**Hand-over after visit: hanging cube loudspeaker**

The customer fits out galleries and sound installations. They want a small, plain, matt black cube loudspeaker that hangs in the middle of a room. Visitors walk round it and stand beneath it, and should hear speech and music much the same from every side. They expect to take 150 a year.

What they need:

- As small as the sound allows, and at most 200 mm across opposite faces, including anything that sticks out or moves.
- At most 5 kg on the ceiling hook, with a 3 m drop. The hook is the installer's.
- Only one slim line visible between ceiling and cube. No controls or lamps.
- It must hang square and still while it plays.
- Visitors will grab it. It must hold a downward pull of 250 N.
- Their amplifiers give 16 V rms and must not see less than 4 ohms. At that voltage the speaker should draw at least 30 W, or it will be too quiet beside their other units.
- Ten hours a day, indoors, in dry heated rooms.
- Fingers go through speaker cones. Any damaged sound unit, and the line to the ceiling, must be replaceable at a bench without harming the cabinet.

The maker is a small joinery workshop with one three-axis router. There is no money for moulds or press tools, and one person does the assembly. The aim is a workshop cost of 260 euros each, bought parts included.

The designer's answer:

**What the room asks for**

The listener can be anywhere round the cube or under it, but never above it. That settles the layout more than loudness does. The 5 kg limit, the 200 mm width and the 250 N pull set the rest. I size the load path for 400 N, about ten times the weight I expect.

One driver facing down onto a reflector would spread sound evenly, but the reflector hangs below the box and spoils the cube. Two drivers on opposite faces leave a listener at right angles with dull sound: a 3 inch cone works over about 61 mm, and at 343 / 0.061 = 5,600 Hz the wavelength is no longer than that. So I put one full-range driver on each side and one underneath. No crossover is needed. The top is left for the hanger.

Opposite side drivers move outward together, so their reactions cancel and the cube is not pushed sideways. The bottom driver pushes along the line, which holds it.

**Fitting five magnets in one cube**

Bigger drivers would give more bass. The 3 inch unit weighs 544 g and reaches 43 mm behind its flange, with a 60 mm back plate. Scaled up to 4 inch it would weigh about 0.544 x (4/3)³ = 1.29 kg, or 6.4 kg for five, which is over the limit before there is a box. Its back plates would also touch in any cube under 193 mm, and the surrounds would then take the width past 200 mm. So 3 inch it is.

With these drivers the back plates touch at a cube edge of 144 mm. I choose 160 mm, which leaves 11 mm between neighbours for leads and air. A 180 mm cube would hold more air and go lower, but would stand 206 mm from the bottom driver to the top of the gland, over the limit.

The rear wave must not meet the front wave, so the box is sealed. A port would need a tube and tuning in a space already full of magnets. The inside is 136 mm each way, 2.5 litres gross. Magnets and cleats take 0.5 litre and the cutouts give some back, so about 2 litres of air act as a spring behind the cones. I estimate that this lifts their resonance from 160 to about 250 Hz. Loose polyester wadding between the magnets damps standing waves.

**Five equal voices from 16 V**

All five must carry the same current. In parallel, 8 ohm drivers give 1.6 ohms and 16 ohm ones 3.2, both too low for the amplifier. In series, five 8 ohm drivers make 40 ohms and draw only 6.4 W. The 32 ohm winding sold for column speakers gives 32 / 5 = 6.4 ohms in parallel, and 16² / 6.4 = 40 W. Each driver gets 8 W against its 30 W rating. If one coil opens, only that face goes silent.

**The box**

The maker's trade and the cost aim point to 12 mm birch plywood, routed and painted, with no moulds. Board of 18 mm would cut the gross air to 1.9 litres. Mitres would hide the edges but slide under clamps, so I use shallow rebates that locate the panels. Two wide sides, 160 mm across, have 2 mm rebates for the ends of two 140 mm narrow sides. Bottom and lid are rebated all round and leave a 135.6 mm spigot, 0.2 mm clear of each wall for glue. All rebates are cut from the inner faces, so sheet thickness does not change the fit. Each panel needs one set-up on the router, apart from the lid's countersinks, which are drilled from above.

The driver asks for a 75.9 mm cutout and four screws on an 85 mm circle. I cut 76 mm. The 2.5 mm pilots go right through, so a 3.5 x 20 screw has full thread in all 12 mm of wall. Under each flange sits a closed-cell foam ring, squeezed from 1.5 to 1 mm when the flange's rim lands. It is cut by laser or knife, so it needs no die.

A loaded screw in a plywood edge can split the layers. The lid is therefore glued to the walls and also glued and screwed to four beech cleats, 21 mm square, which are glued and screwed to the walls. A removable lid would put a long seal in the load path. I glue it for good and do all service through the driver openings.

**One line for weight and signal**

A bare wire with a cable beside it makes two lines. I buy a 6.5 mm pendant cord with two 0.75 mm² copper cores and a 1.5 mm steel wire, made up with an eye at the ceiling end. The wire alone carries the cube: 400 / 1.77 mm² = 226 MPa, taken as solid. A strand that fills only half that circle would see 453 MPa, under a third of the 1,570 MPa usual for rope wire; the supplier must confirm the grade.

A hook screwed into the lid would rely on threads in 12 mm of plywood. Instead a stop crimped on the wire bears up under a steel bridge, whose feet press against the lid's underside. Its screws only hold it in place. The bridge is 3 mm S235, 26 mm wide, laser-cut, bent and zinc plated. Its feet bear from 21 mm either side of the axis, so at the wire hole the stress is (400 x 42 / 4) / (23 x 3² / 6) = 122 MPa, about half of yield. The lid sees (200 x 47) / (90 x 12² / 6) = 4.4 MPa in bending across the gland recess and screw holes, which is low against the 30 MPa or more that birch plywood bears.

An M12 gland seals the cord and keeps it upright on the cube's axis. Its 15 mm thread cannot pass 12 mm of board, a washer and a locknut, so a 6 mm deep recess under the lid thins the board there.

**Putting it together**

1. Glue and screw a cleat to each side. Glue the sides round the bottom.
2. Sand and paint box and lid, with the glue faces between them masked.
3. Fit gland, bridge and terminal block to the lid. Feed the cord through, crimp the stop, and connect cores and leads.
4. Glue the lid on and screw it to the cleats.
5. Draw each side driver's leads out of its opening, solder them, and screw the driver in.
6. Put the wadding in from below, then fit the bottom driver.

The bridge and block screws lie within 31 mm of the axis, straight above the 76 mm bottom opening, so the cord can be changed there.

**Check against the brief**

- Size, 200 mm: met. 170 mm across the sides at rest, under 180 mm with opposite cones fully out. From the bottom driver to the top of the gland it is 186 mm, under 195 mm with the cone out.
- Mass, 5 kg: met. 3.9 kg, about 4.1 kg with 3 m of cord.
- Pull, 250 N: to be tested. Wire, bridge and lid work out at 400 N; the crimp and the ceiling eye need a proof pull.
- Load and power: met at the nominal 6.4 ohms, which draws 40 W at 16 V. A dip to 80 per cent of nominal would still leave 5.1 ohms.
- Same sound all round: to be tested. Neighbouring drivers will interfere towards the corners.
- Square and still: to be tested. The layout is balanced, but drivers vary.
- One line, no controls or lamps: met as drawn, with a 6.5 mm cord. Whether it stays slim with the safety wire added is open.
- Plain matt black: met. The 20 driver screws and the four lid screws on top are bought in matt black, as zinc-plated heads would show bright. The seams show faintly.
- Ten hours a day: to be tested. 40 W is the draw at the full 16 V; held for hours it would warm the box by an estimated 50 K. Before release, the heat limits of driver, glue and cord must be checked against that.
- Repair: to be tested. The leads are cut so that about 100 mm draws out. A new driver needs a soldering iron.
- 150 a year without moulds or press tools: met. It is about three a week, more than a working day for each.
- 260 euros: not costed. It needs quotes for the bought parts and timed workshop hours. Plain rebates, bought drivers and knife-cut gaskets serve it.

Three weak spots remain. Bass fades below about 250 Hz, which is thin for music; the customer must be asked whether that serves or a separate bass speaker is to be added. The driver's own hole pattern leaves only 2.75 mm of plywood between screw and cutout, so the first panel must be checked for splits. And the cube hangs on one wire and one crimp, with no point for a safety wire. Above visitors that is not enough: before any cube goes out it needs a second steel wire with its own anchorage in the lid and its own ceiling fixing, sleeved together with the cord into one somewhat thicker line. That wire must be sized and proof-pulled for the cube dropping onto it while someone pulls. Until then, safe hanging above visitors is missed. The wire's thickness and slack, its anchorage and seal in the lid and its ceiling fixing are still to be worked out; the model has none of these, nor the sleeve.

design.py (build123d, millimetres) builds the pieces and their assembly, and ends with product, the parts list, where each made piece names the folder of its shop programs. Its other words: bodies: what moves as one, the first standing still; joins: how the copies of a body hold; joints: a tree, each at 0 in the pose drawn; cables: drawn only; order: each copy with the way it comes from, and how far; show: about six seconds of the product at work; stands: false if it is held, hung or bolted down; mounted: what a wall, door or bench holds; slings: cloth or cord fast to two bodies; carries: the load of its use; yearly: how many are made in a year; spec: the ratings, loads, sizes and flows of such a product.

FILE: design.py
"""Hanging cube loudspeaker: a sealed plywood box with five full-range drivers in parallel."""
from build123d import *


# Cabinet
EDGE = 160
BOARD = 12
HALF = EDGE / 2
INNER = HALF - BOARD
LIP = 10  # edge of the lid, the bottom and the wide sides that shows beside their rebates
REBATE = BOARD - LIP  # cut from the inner faces, so that no fit depends on the sheet's thickness
SEAM = 0.7  # the lid's lower edge is broken
FIT = 0.2  # room for glue round the spigots
WALL_H = EDGE - 2 * LIP
NARROW = 2 * (INNER + REBATE)
SPIGOT = 2 * (INNER - FIT)  # of the lid and of the bottom, between the walls

# Cleats and lid are glued and screwed (3.5 x 30) for good; all service is through the drivers' cutouts
CLEAT, CLEAT_LENGTH, CLEAT_PITCH = 21, 92, 42
CLEAT_AXIS = INNER - CLEAT / 2
CLEARANCE, COUNTERSINK, PILOT = 4, 7, 2.5
PILOT_DEPTH, CLEAT_PILOT_DEPTH = 9.5, 18.5

# Driver: z = 0 is the back of its flange
FLANGE_D, FLANGE_T, RIM_H, RIM_T = 96, 1, 2, 0.8
SCREW_CIRCLE = 85
FLANGE_SINK, HEAD_D = 4.6, 7  # for 3.5 x 20 wood screws, whose heads stand proud
CUTOUT, BASKET_D, SHOULDER_H = 76, 75, 3  # a 3 inch driver with this screw circle asks for a cutout of 75.9
DRIVER_FOAM, STANDOFF, GASKET_D = 1.5, 1, 94  # the rim lands on the panel when the gasket is squeezed to STANDOFF
SURROUND_D, ROLL_OUT_D, ROLL_IN_D, ROLL_H, SURROUND_LIP_D, RUBBER = 74, 66, 56, 3, 51, 0.5
CAP_D, CAP_H, CAP_BEAD, CONE_DEPTH, CONE_T, CONE_FLARE_R = 23, 5, 0.7, 10, 0.5, 45
BASKET_DEPTH, BASKET_FOOT_D, WINDOWS, WINDOW_W, WINDOW_H = 22, 52, 6, 18, 11
PLATE_D, TOP_PLATE_T, MAGNET_D, MAGNET_T, BACK_PLATE_T = 60, 3, 66, 14, 4
DRIVER_DEPTH = BASKET_DEPTH + TOP_PLATE_T + MAGNET_T + BACK_PLATE_T
COIL_D, COIL_WALL, COIL_END, COIL_PLAY, STROKE = 20.3, 0.5, 29, 0.2, 4.5
TAB_PITCH, TAB_TIP, TAB_Z, TAB_WIDTHS = 12, 34.5, -19, (4.8, 2.8)  # plus and minus solder tabs

# Hanger: z = 0 is the underside of the lid
CORD_D, CORD_L = 6.5, 320  # the cord runs on to the ceiling and the amplifier
STEEL_WIRE, SHEATH_END, STOP_D, STOP_L, WIRE_TAIL = 1.5, -8, 6, 8, 5
GLAND_HOLE, GLAND_THREAD, WELL_D, WELL_DEPTH, WASHER_T = 12.5, 15, 30, 6, 2.5  # M12 x 1.5 gland
GLAND_SEAL_D, GLAND_SEAL_T, GLAND_SEAL_SQUEEZED, LOCKNUT_AF, LOCKNUT_T = 16, 1.5, 1.2, 17, 5
SLEEVE_D, SLEEVE_BORE, SLEEVE_Z, SLEEVE_L = 10, 6, 8, 8  # the gland's rubber sleeve
BRIDGE_T, BRIDGE_R, BRIDGE_W, BRIDGE_L, BRIDGE_SPAN, BRIDGE_H = 3, 3, 26, 76, 30, 22
BRIDGE_PITCH, WIRE_HOLE = 62, 3
BLOCK_AT, BLOCK_L, BLOCK_H, BLOCK_PITCH, BLOCK_WEB, BLOCK_PILOT = (0, -26), 20, 16, 10, 8, 2
WAD = 2 * (HALF + STANDOFF - DRIVER_DEPTH)  # fills the room between the magnets

ON_BASE = (Align.CENTER, Align.CENTER, Align.MIN)
HANGING = (Align.CENTER, Align.CENTER, Align.MAX)
DRIVER_SCREWS = PolarLocations(SCREW_CIRCLE / 2, 4)
LID_SCREWS = PolarLocations(CLEAT_AXIS, 4)
CLEAT_SCREWS = [(side * CLEAT_PITCH / 2, CLEAT_AXIS) for side in (-1, 1)]
BRIDGE_SCREWS = [(side * BRIDGE_PITCH / 2, 0) for side in (-1, 1)]


def driver_opening():
    # The pilots go right through, so that the whole wall holds full thread; the gasket seals round them
    with BuildPart() as cutter:
        Cylinder(CUTOUT / 2, BOARD, align=ON_BASE)
        with Locations(*DRIVER_SCREWS.locations):
            Cylinder(PILOT / 2, BOARD, align=ON_BASE)
    return cutter.part


def side_panel(width):
    """Outer face on z = 0, y up, origin on the driver's axis."""
    with BuildPart() as side:
        Box(width, WALL_H, BOARD, align=ON_BASE)
        with Locations(*[(x, y, BOARD) for x, y in CLEAT_SCREWS]):
            Hole(PILOT / 2, PILOT_DEPTH)
        add(driver_opening(), mode=Mode.SUBTRACT)
    return side.part


def make_narrow_side():
    return side_panel(NARROW)


def make_wide_side():
    with BuildPart() as side:
        add(side_panel(EDGE))
        with Locations((0, 0, BOARD)), GridLocations(EDGE - BOARD, 0, 2, 1):
            Box(BOARD, WALL_H, REBATE, align=HANGING, mode=Mode.SUBTRACT)
    return side.part


def end_panel():
    """Rebated all round for the walls; inner face on z = 0."""
    with BuildPart() as end:
        Box(SPIGOT, SPIGOT, REBATE, align=ON_BASE)
        with Locations((0, 0, REBATE)):
            Box(EDGE, EDGE, LIP, align=ON_BASE)
    return end.part


def make_bottom():
    with BuildPart() as bottom:
        add(end_panel())
        add(driver_opening(), mode=Mode.SUBTRACT)
    return bottom.part


def make_lid():
    with BuildPart() as lid:
        add(end_panel())
        chamfer(lid.faces().filter_by(Plane.XY).sort_by(Axis.Z)[1].outer_wire().edges(), SEAM)
        Hole(GLAND_HOLE / 2)
        Cylinder(WELL_D / 2, WELL_DEPTH, align=ON_BASE, mode=Mode.SUBTRACT)
        with Locations(*BRIDGE_SCREWS):
            Cylinder(PILOT / 2, PILOT_DEPTH, align=ON_BASE, mode=Mode.SUBTRACT)
        with Locations(BLOCK_AT):
            Cylinder(BLOCK_PILOT / 2, PILOT_DEPTH, align=ON_BASE, mode=Mode.SUBTRACT)
        with Locations((0, 0, BOARD)), Locations(*LID_SCREWS.locations):
            CounterSinkHole(CLEARANCE / 2, COUNTERSINK / 2, counter_sink_angle=90)
    return lid.part


def make_cleat():
    """The face on the wall is z = 0, the face under the lid is +y."""
    with BuildPart() as cleat:
        Box(CLEAT_LENGTH, CLEAT, CLEAT, align=ON_BASE)
        with Locations((0, 0, CLEAT)), GridLocations(CLEAT_PITCH, 0, 2, 1):
            CounterSinkHole(CLEARANCE / 2, COUNTERSINK / 2, counter_sink_angle=90)
        with Locations(Plane(origin=(0, CLEAT / 2, CLEAT / 2), z_dir=(0, 1, 0))):
            Hole(PILOT / 2, CLEAT_PILOT_DEPTH)
    return cleat.part


def make_driver_gasket():
    with BuildPart() as gasket:
        with BuildSketch():
            Circle(GASKET_D / 2)
            Circle(CUTOUT / 2, mode=Mode.SUBTRACT)
            with Locations(*DRIVER_SCREWS.locations):
                Circle(CLEARANCE / 2, mode=Mode.SUBTRACT)
        extrude(amount=DRIVER_FOAM)
    return gasket.part


def make_bridge():
    """A hat section; its feet bear up against z = 0."""
    foot, leg, floor = BRIDGE_L / 2, (BRIDGE_SPAN + BRIDGE_T) / 2, BRIDGE_T / 2 - BRIDGE_H
    with BuildPart() as bridge:
        with BuildLine(Plane.XZ):
            FilletPolyline((-foot, -BRIDGE_T / 2), (-leg, -BRIDGE_T / 2), (-leg, floor), (leg, floor),
                           (leg, -BRIDGE_T / 2), (foot, -BRIDGE_T / 2), radius=BRIDGE_R + BRIDGE_T / 2)
        with BuildSketch(Plane.YZ.offset(-foot)):
            Rectangle(BRIDGE_W, BRIDGE_T, align=(Align.CENTER, Align.MAX))
        sweep()
        Hole(WIRE_HOLE / 2)
        with Locations(*BRIDGE_SCREWS):
            Hole(CLEARANCE / 2)
    return bridge.part


def make_driver_frame():
    """Flange, basket, magnet system and solder tabs of the bought driver."""
    mouth, foot, rim = ROLL_OUT_D / 2, BASKET_FOOT_D / 2, FLANGE_D / 2
    with BuildPart() as frame:
        with BuildSketch(Plane.XZ) as section:
            Polygon((foot, -BASKET_DEPTH), (mouth + FLANGE_T, -SHOULDER_H), (BASKET_D / 2, -SHOULDER_H), (BASKET_D / 2, 0),
                    (rim - RIM_T, 0), (rim - RIM_T, -STANDOFF), (rim, -STANDOFF), (rim, RIM_H), (rim - RIM_T, RIM_H),
                    (rim - RIM_T, FLANGE_T), (mouth, FLANGE_T), (mouth, -SHOULDER_H), (foot - FLANGE_T, -BASKET_DEPTH), align=None)
            fillet(section.vertices().group_by(Axis.Y)[-1], 0.35)
        revolve()
        with Locations((0, 0, -BASKET_DEPTH / 2)), PolarLocations(mouth - 4, WINDOWS):
            Box(16, WINDOW_W, WINDOW_H, mode=Mode.SUBTRACT)
        with Locations((0, 0, -BASKET_DEPTH)):
            Cylinder(PLATE_D / 2, DRIVER_DEPTH - BASKET_DEPTH, align=HANGING)
        with Locations((0, 0, -BASKET_DEPTH - TOP_PLATE_T)):
            Cylinder(MAGNET_D / 2, MAGNET_T, align=HANGING)
        with BuildSketch(Plane.XY.offset(-BASKET_DEPTH)):
            Circle(COIL_D / 2 + COIL_PLAY)
            Circle(COIL_D / 2 - COIL_WALL - COIL_PLAY, mode=Mode.SUBTRACT)
        extrude(amount=BASKET_DEPTH - COIL_END - STROKE, mode=Mode.SUBTRACT)
        with Locations((0, foot + 2.5, TAB_Z)):
            Box(TAB_PITCH + 8, 5, 2)
        for side, width in zip((-1, 1), TAB_WIDTHS):
            with Locations((side * TAB_PITCH / 2, TAB_TIP, TAB_Z)):
                Box(width, 6, 0.5, align=(Align.CENTER, Align.MAX, Align.CENTER))
        with Locations((0, 0, FLANGE_T)), Locations(*DRIVER_SCREWS.locations):
            CounterSinkHole(CLEARANCE / 2, FLANGE_SINK / 2, FLANGE_T, counter_sink_angle=90)
    return frame.part


def make_surround():
    """The driver's rubber roll, with its flat on the flange."""
    out, inner, top = ROLL_OUT_D / 2, ROLL_IN_D / 2, FLANGE_T + RUBBER
    crest = (out + inner) / 2
    with BuildPart() as surround:
        with BuildSketch(Plane.XZ):
            with BuildLine():
                Polyline((out - RUBBER, FLANGE_T), (SURROUND_D / 2, FLANGE_T), (SURROUND_D / 2, top), (out, top))
                ThreePointArc((out, top), (crest, FLANGE_T + ROLL_H), (inner, top))
                Polyline((inner, top), (inner, FLANGE_T), (inner + RUBBER, FLANGE_T))
                ThreePointArc((inner + RUBBER, FLANGE_T), (crest, FLANGE_T + ROLL_H - RUBBER), (out - RUBBER, FLANGE_T))
            make_face()
        revolve()
    return surround.part


def make_cone():
    """Cone, dust cap and coil former of the bought driver; winding, spider and leads are inside the unit."""
    edge, lip, cap, coil = ROLL_IN_D / 2, SURROUND_LIP_D / 2, CAP_D / 2, COIL_D / 2
    top, neck = FLANGE_T + RUBBER, FLANGE_T - CONE_DEPTH
    dome = (cap**2 + CAP_H**2) / (2 * CAP_H)
    with BuildPart() as cone:
        with BuildSketch(Plane.XZ):
            with BuildLine():
                Polyline((lip, top - 1.4), (lip, top - 1), (edge, top), (edge, top - 1))
                RadiusArc((edge, top - 1), (coil, neck - 2.5), -CONE_FLARE_R)
                Polyline((coil, neck - 2.5), (coil, -COIL_END), (coil - COIL_WALL, -COIL_END), (coil - COIL_WALL, neck))
                RadiusArc((coil - COIL_WALL, neck), (0, neck + CAP_H - CONE_T), -dome)
                Line((0, neck + CAP_H - CONE_T), (0, neck + CAP_H))
                RadiusArc((0, neck + CAP_H), (cap, neck), dome)
                RadiusArc((cap, neck), (lip, top - 1.4), CONE_FLARE_R)
            make_face()
            with Locations((cap, neck)):
                Circle(CAP_BEAD)
        revolve()
    return cone.part


def make_cord():
    """The lower end of the cord: its sheath, and the steel wire that carries the cube on the crimped stop."""
    with BuildPart() as cord:
        with Locations((0, 0, SHEATH_END)):
            Cylinder(CORD_D / 2, CORD_L, align=ON_BASE)
            Cylinder(STEEL_WIRE / 2, BRIDGE_H + STOP_L + WIRE_TAIL + SHEATH_END, align=HANGING)
    return cord.part


def ring(outside, bore, height):
    with BuildPart() as part:
        Cylinder(outside / 2, height, align=ON_BASE)
        Hole(bore / 2)
    return part.part


def hexagon(flats, bore, height):
    with BuildPart() as part:
        with BuildSketch():
            RegularPolygon(flats / 2, 6, major_radius=False)
        extrude(amount=height)
        Hole(bore / 2)
    return part.part


def make_gland():
    """M12 x 1.5 with a long thread; its shoulder is z = 0."""
    with BuildPart() as gland:
        Cylinder(6, GLAND_THREAD, align=HANGING)
        Cylinder(7, 20, align=ON_BASE)
        fillet(gland.edges().sort_by(Axis.Z)[-1], 3)
        add(hexagon(15, CORD_D, 3))
        add(Pos(0, 0, 6) * hexagon(15, CORD_D, 9))
        Hole(CORD_D / 2 + 0.25)
        with Locations((0, 0, SLEEVE_Z)):
            Cylinder(SLEEVE_D / 2, SLEEVE_L, align=ON_BASE, mode=Mode.SUBTRACT)
    return gland.part


def make_terminal_block():
    """Two ways along y; it hangs from z = 0."""
    with BuildPart() as block:
        Box(BLOCK_PITCH + 7, BLOCK_L, BLOCK_WEB, align=HANGING)
        with GridLocations(BLOCK_PITCH, BLOCK_L / 2, 2, 2):
            Cylinder(3.5, BLOCK_H, align=HANGING)
        with Locations((0, 0, -BLOCK_H)), GridLocations(BLOCK_PITCH, BLOCK_L / 2, 2, 2):
            Hole(2.25, 3)
        with Locations(Plane.XZ), Locations((0, -BLOCK_WEB / 2)), GridLocations(BLOCK_PITCH, 0, 2, 1):
            Hole(1.5)
        Hole(1.6)
    return block.part


def make_wadding():
    with BuildPart() as wad:
        Box(WAD, WAD, WAD)
        fillet(wad.edges(), 10)
    return wad.part


def make_wood_screw(d, length):
    """Countersunk and cross-recessed; the top of its head is z = 0."""
    with BuildPart() as screw:
        with BuildSketch(Plane.XZ):
            Polygon((0, 0), (0, -length), (0.15, -length), (d / 2, 1.2 * d - length), (d / 2, -d / 2), (d, 0), align=None)
        revolve()
        for turn in (45, 135):
            with BuildSketch(Plane.XZ.rotated((0, 0, turn))):
                Polygon((-0.55 * d, 0), (0, -0.6 * d), (0.55 * d, 0), align=None)
            extrude(amount=d / 9, both=True, mode=Mode.SUBTRACT)
    return screw.part


def make_pan_screw(d, length, head_d, head_h):
    """The underside of its head is z = 0."""
    with BuildPart() as screw:
        Cylinder(head_d / 2, head_h, align=ON_BASE)
        fillet(screw.edges().sort_by(Axis.Z)[-1], head_h / 2)
        with BuildSketch(Plane.XZ):
            Polygon((0, 0), (0, -length), (0.1 * d, -length), (d / 2, 0.8 * d - length), (d / 2, 0), align=None)
        revolve()
    return screw.part


# The outer faces, with z outward: front, right, back, left, bottom
CENTRE = Pos(0, 0, HALF + STANDOFF + FLANGE_T + ROLL_H)
FLIP = Rot(0, 180, 0)
SIDES = [CENTRE * Rot(0, 0, turn) * Pos(0, -HALF, 0) * Rot(90, 0, 0) for turn in (0, 90, 180, 270)]
UNDER = CENTRE * Pos(0, 0, -HALF) * Rot(180, 0, 0)
FACES = [*SIDES, UNDER]
NAMES = ["front", "right", "back", "left", "bottom"]
DRIVERS = [face * Pos(0, 0, STANDOFF) * Rot(0, 0, 180) for face in FACES]  # tabs down, the bottom one's to the back
PANELS = [side * FLIP for side in SIDES]
LID = CENTRE * Pos(0, 0, INNER)
GLAND_SEAT = LID * Pos(0, 0, BOARD + GLAND_SEAL_SQUEEZED)
BLOCK = LID * Pos(*BLOCK_AT) * Rot(0, 0, 90)
HEAD_TOP = FLANGE_T + (HEAD_D - FLANGE_SINK) / 2

if __name__ == "__main__":
    wide_side, narrow_side, cleat, gasket = make_wide_side(), make_narrow_side(), make_cleat(), make_driver_gasket()
    frame, surround, cone = make_driver_frame(), make_surround(), make_cone()
    driver_screw, long_screw, bridge_screw = make_wood_screw(3.5, 20), make_wood_screw(3.5, 30), make_pan_screw(3.5, 12, 6.6, 2.9)
    assembly = Compound(children=[
        *[panel * wide_side for panel in PANELS[1::2]],  # Wide side
        *[panel * narrow_side for panel in PANELS[::2]],  # Narrow side
        UNDER * Pos(0, 0, -BOARD) * make_bottom(),  # Bottom-1
        LID * make_lid(),  # Lid-1
        *[panel * Pos(0, CLEAT_AXIS, BOARD) * cleat for panel in PANELS],  # Cleat
        *[panel * Pos(x, y, BOARD + CLEAT) * long_screw for panel in PANELS for x, y in CLEAT_SCREWS],  # Cleat screw
        *[LID * Pos(0, 0, BOARD) * place * long_screw for place in LID_SCREWS],  # Lid screw
        *[face * gasket for face in FACES],  # Driver gasket
        *[driver * frame for driver in DRIVERS],  # Driver frame
        *[driver * surround for driver in DRIVERS],  # Driver surround
        *[driver * cone for driver in DRIVERS],  # Driver cone
        *[driver * Pos(0, 0, HEAD_TOP) * place * driver_screw for driver in DRIVERS for place in DRIVER_SCREWS],  # Driver screw
        CENTRE * make_wadding(),  # Wadding-1
        LID * Pos(0, 0, BOARD) * ring(GLAND_SEAL_D, 12, GLAND_SEAL_T),  # Gland seal-1
        GLAND_SEAT * make_gland(),  # Gland-1
        GLAND_SEAT * Pos(0, 0, SLEEVE_Z) * ring(SLEEVE_D, SLEEVE_BORE, SLEEVE_L),  # Gland sleeve-1
        LID * Pos(0, 0, WELL_DEPTH) * FLIP * ring(24, 13, WASHER_T),  # Washer-1
        LID * Pos(0, 0, WELL_DEPTH - WASHER_T) * FLIP * hexagon(LOCKNUT_AF, 12, LOCKNUT_T),  # Locknut-1
        LID * make_bridge(),  # Hanger bridge-1
        *[LID * Pos(x, y, -BRIDGE_T) * FLIP * bridge_screw for x, y in BRIDGE_SCREWS],  # Bridge screw
        LID * make_cord(),  # Cord-1
        LID * Pos(0, 0, -BRIDGE_H) * FLIP * ring(STOP_D, STEEL_WIRE, STOP_L),  # Cord stop-1
        BLOCK * make_terminal_block(),  # Terminal block-1
        BLOCK * Pos(0, 0, -BLOCK_WEB) * FLIP * make_pan_screw(2.9, 16, 5.5, 2.4),  # Block screw-1
    ])


def spot(place, x=0, y=0, z=0):
    return list((place * Pos(x, y, z)).position)


def way(place, x=0, y=0, z=1):
    return list((place * Pos(x, y, z)).position - place.position)


def copies(name, first, count=1):
    return [f"{name}-{k}" for k in range(first, first + count)]


def via(place, point, heading):
    return ["cabinet", spot(place, *point), way(place, *heading)]


def terminal(pole, end):
    """A wire in the cord's end (1) or the leads' end (-1) of the terminal block."""
    return via(BLOCK, (pole * BLOCK_PITCH / 2, end * (BLOCK_L / 2 - 2), -BLOCK_WEB / 2), (0, -1, 0))


def core(pole):
    """From the end of the cord's sheath to the terminal block."""
    return [via(LID, (1.8 * pole, 0, SHEATH_END), (0, 0, -1)), via(LID, (2 * pole - 4, -8, -13), (-1, -1, 0)),
            via(BLOCK, (pole * 2 + 3, BLOCK_L - 2 * pole, -10), (-1, 0, 0.3)), terminal(pole, 1)]


def lead(driver, side, hand, pole):
    """From the terminal block to a tab, lying against the wadding; 100 or more of it can be drawn out of the cutout."""
    middle, edge = side * Pos(0, 0, -HALF), WAD / 2
    return [terminal(pole, -1), via(BLOCK, (pole * BLOCK_PITCH / 2, -BLOCK_L, -16), (0, 0, -1)),
            via(middle, (pole, edge + 4, edge - 14), (0, 0, 1)),
            via(middle, (hand * (edge - 3 + pole), edge - 10, edge), (0, -1, 0)),
            via(middle, (hand * (edge - 3 + pole), 10 - edge, edge), (0, -1, 0)),
            via(driver, (pole * TAB_PITCH / 2, TAB_TIP + 1, TAB_Z - MAGNET_T), (0, 0, 1)),
            via(driver, (pole * TAB_PITCH / 2, TAB_TIP - 1, TAB_Z), (0, 0, 1))]


def fit_driver(k):
    """Its leads are drawn out through the cutout and soldered to it outside the box; then it goes in."""
    name, out = f"{NAMES[k - 1]} driver", way(FACES[k - 1])
    return [{"group": name, "steps": [{"put": [f"Driver {part}-{k}" for part in ("frame", "surround", "cone")]},
                                      {"put": [f"Driver gasket-{k}"], "from": [-v for v in out], "travel": 50}]},
            {"put": [f"@{name}"], "from": out, "travel": 50},
            {"put": copies("Driver screw", 4 * k - 3, 4), "from": out, "travel": 25}]


PLUS, MINUS = -1, 1
DRIVER = "full-range column loudspeaker driver 3 inch 32 ohm 30 W"
GLAND = "cable gland M12x1.5, long thread, for 3 to 7 mm cord"
PAINT = "#2b272b paint"
WALLS = ["Narrow side-1", "Wide side-1", "Narrow side-2", "Wide side-2"]

product = {
    "name": "Hanging cube loudspeaker",
    "yearly": 150,

    "pieces": {
        "Wide side": {"folder": "wide_side", "material": "plywood", "finish": PAINT},
        "Narrow side": {"folder": "narrow_side", "material": "plywood", "finish": PAINT},
        "Bottom": {"folder": "bottom", "material": "plywood", "finish": PAINT},
        "Lid": {"folder": "lid", "material": "plywood", "finish": PAINT},
        "Cleat": {"folder": "cleat", "material": "beech", "finish": "beech"},
        "Driver gasket": {"folder": "driver_gasket", "material": "foam", "finish": "black foam"},  # closed-cell, self-adhesive on one face
        "Hanger bridge": {"folder": "bridge", "material": "mild steel S235", "finish": "zinc steel"},
        # One bought unit in three pieces; the frame's magnet is ferrite and its tabs are brass
        "Driver frame": {"bought": DRIVER, "material": "steel", "finish": "#2e2a2e paint", "grams": 540},
        "Driver surround": {"bought": DRIVER, "material": "rubber", "finish": "black rubber", "grams": 1},
        "Driver cone": {"bought": DRIVER, "material": "paper", "finish": "#201d20 plastic", "grams": 3},
        "Driver screw": {"bought": "WOOD 3.5x20", "material": "steel", "finish": PAINT},  # bought in matt black, like the lid's
        "Cleat screw": {"bought": "WOOD 3.5x30"},
        "Lid screw": {"bought": "WOOD 3.5x30", "material": "steel", "finish": PAINT},
        "Bridge screw": {"bought": "TAPPING 3.5x12"},
        "Block screw": {"bought": "TAPPING 2.9x16"},
        "Gland": {"bought": GLAND, "material": "PA6", "finish": "black plastic", "grams": 5,
                  "threads": [{"male": True, "d": 12, "pitch": 1.5, "from": [0, 0, 0], "to": [0, 0, -GLAND_THREAD]}]},
        "Gland sleeve": {"bought": GLAND, "material": "rubber NBR", "finish": "black rubber", "grams": 1},
        "Gland seal": {"bought": "flat sealing ring for M12 gland, 16 x 12 x 1.5", "material": "rubber NBR", "finish": "black rubber", "grams": 0.2},
        "Washer": {"bought": "ISO7089 M12"},
        "Locknut": {"bought": "gland locknut M12x1.5, 17 across flats", "material": "PA6", "finish": "black plastic", "grams": 1,
                    "threads": [{"male": False, "d": 12, "pitch": 1.5, "from": [0, 0, 0], "to": [0, 0, LOCKNUT_T]}]},
        "Cord": {"bought": "pendant cable 2 x 0.75 mm2 with 1.5 mm steel strain wire, made up with a swaged eye at the ceiling end",
                 "material": "steel", "finish": "#2e2a2e plastic", "grams": 25},
        "Cord stop": {"bought": "crimp stop sleeve for 1.5 mm wire rope", "material": "copper", "finish": "copper", "grams": 2},
        "Terminal block": {"bought": "screw terminal block, 2 ways, 10 mm pitch, 4 mm2, 10 A", "material": "PA6", "finish": "white plastic", "grams": 6},
        "Wadding": {"bought": "polyester damping wadding", "material": "felt", "finish": "white felt", "grams": 12},
    },

    "bodies": {"cabinet": [], **{f"{name} cone": [f"Driver cone-{k}"] for k, name in enumerate(NAMES, 1)}},
    "joins": [
        *[[wall, WALLS[k - 1], "glue"] for k, wall in enumerate(WALLS)],
        *[[wall, end, "glue"] for wall in WALLS for end in ("Bottom-1", "Lid-1")],
        *[[panel, f"Cleat-{k}", "glue"] for k, wall in enumerate(WALLS, 1) for panel in (wall, "Lid-1")],
        *[[f"Driver gasket-{k}", f"Driver frame-{k}", "glue"] for k in range(1, 6)],
        *[[f"Driver surround-{k}", f"Driver {part}-{k}", "glue"] for k in range(1, 6) for part in ("frame", "cone")],
        ["Cord stop-1", "Cord-1", "crimp"],
        ["Gland sleeve-1", "Cord-1", "clamp"],
    ],
    "joints": [{"name": name, "type": "slide", "on": "cabinet", "moves": f"{name} cone", "at": spot(driver), "axis": way(driver),
                "range": [-STROKE, STROKE]} for name, driver in zip(NAMES, DRIVERS)],
    "slings": [[f"Driver surround-{k}", "cabinet", f"{name} cone"] for k, name in enumerate(NAMES, 1)],
    # Five drivers in parallel make 6.4 ohms; their leads of 0.5 mm2 share one ferrule in each way of the block
    "cables": [{"d": 2, "finish": f"{colour} plastic", "through": through} for colour, pole in (("red", PLUS), ("black", MINUS))
               for through in (core(pole), *[lead(driver, side, 1, pole) for driver, side in zip(DRIVERS, SIDES)],
                               lead(DRIVERS[4], SIDES[2], -1, pole))],
    "order": [
        *[{"group": f"{NAMES[k]} wall", "steps": [
            {"put": [wall]},
            {"put": [f"Cleat-{k + 1}"], "from": way(PANELS[k]), "travel": 30},
            {"put": copies("Cleat screw", 2 * k + 1, 2), "from": way(PANELS[k]), "travel": 35}]} for k, wall in enumerate(WALLS)],
        {"put": ["Bottom-1"]},
        *[{"put": [f"@{NAMES[k]} wall"], "from": way(SIDES[k]), "travel": 40} for k in (0, 2, 1, 3)],
        # The cord and the leads are wired to the block on the bench, before the lid is glued on.
        {"group": "hanger", "steps": [
            {"put": ["Lid-1"]},
            {"put": ["Gland seal-1"], "from": [0, 0, 1], "travel": 10},
            {"put": ["Gland-1", "Gland sleeve-1"], "from": [0, 0, 1], "travel": 20},
            *[{"put": put, "from": [0, 0, -1], "travel": 25} for put in (
                ["Washer-1"], ["Locknut-1"], ["Hanger bridge-1"], copies("Bridge screw", 1, 2), ["Terminal block-1"], ["Block screw-1"])],
            {"put": ["Cord-1"], "from": [0, 0, 1], "travel": 70},
            {"put": ["Cord stop-1"], "from": [0, 0, -1], "travel": 15}]},
        {"put": ["@hanger"], "from": [0, 0, 1], "travel": 45},
        {"put": copies("Lid screw", 1, 4), "from": [0, 0, 1], "travel": 35},
        *[step for k in range(1, 5) for step in fit_driver(k)],
        {"put": ["Wadding-1"], "from": [0, 0, -1], "travel": 120},
        *fit_driver(5),
    ],
    "show": [{"move": dict.fromkeys(NAMES, reach * STROKE), "seconds": 0.5} for reach in (0.3, -0.3, 0.6, -0.6, 1, -1, 1, -1, 0.6, -0.6, 0.3, 0)],
    "stands": False,
    "mounted": ["Cord-1"],  # the eye at its upper end hangs on the installer's ceiling hook
    "carries": [{"on": ["Bottom-1"], "newtons": 400}],  # the hanger's proof load, ten times the weight
    "spec": {"size": [170, 170, None], "grams": 3900, "volts": 16, "watts": 40},  # rms from the amplifier, into 6.4 ohms
}
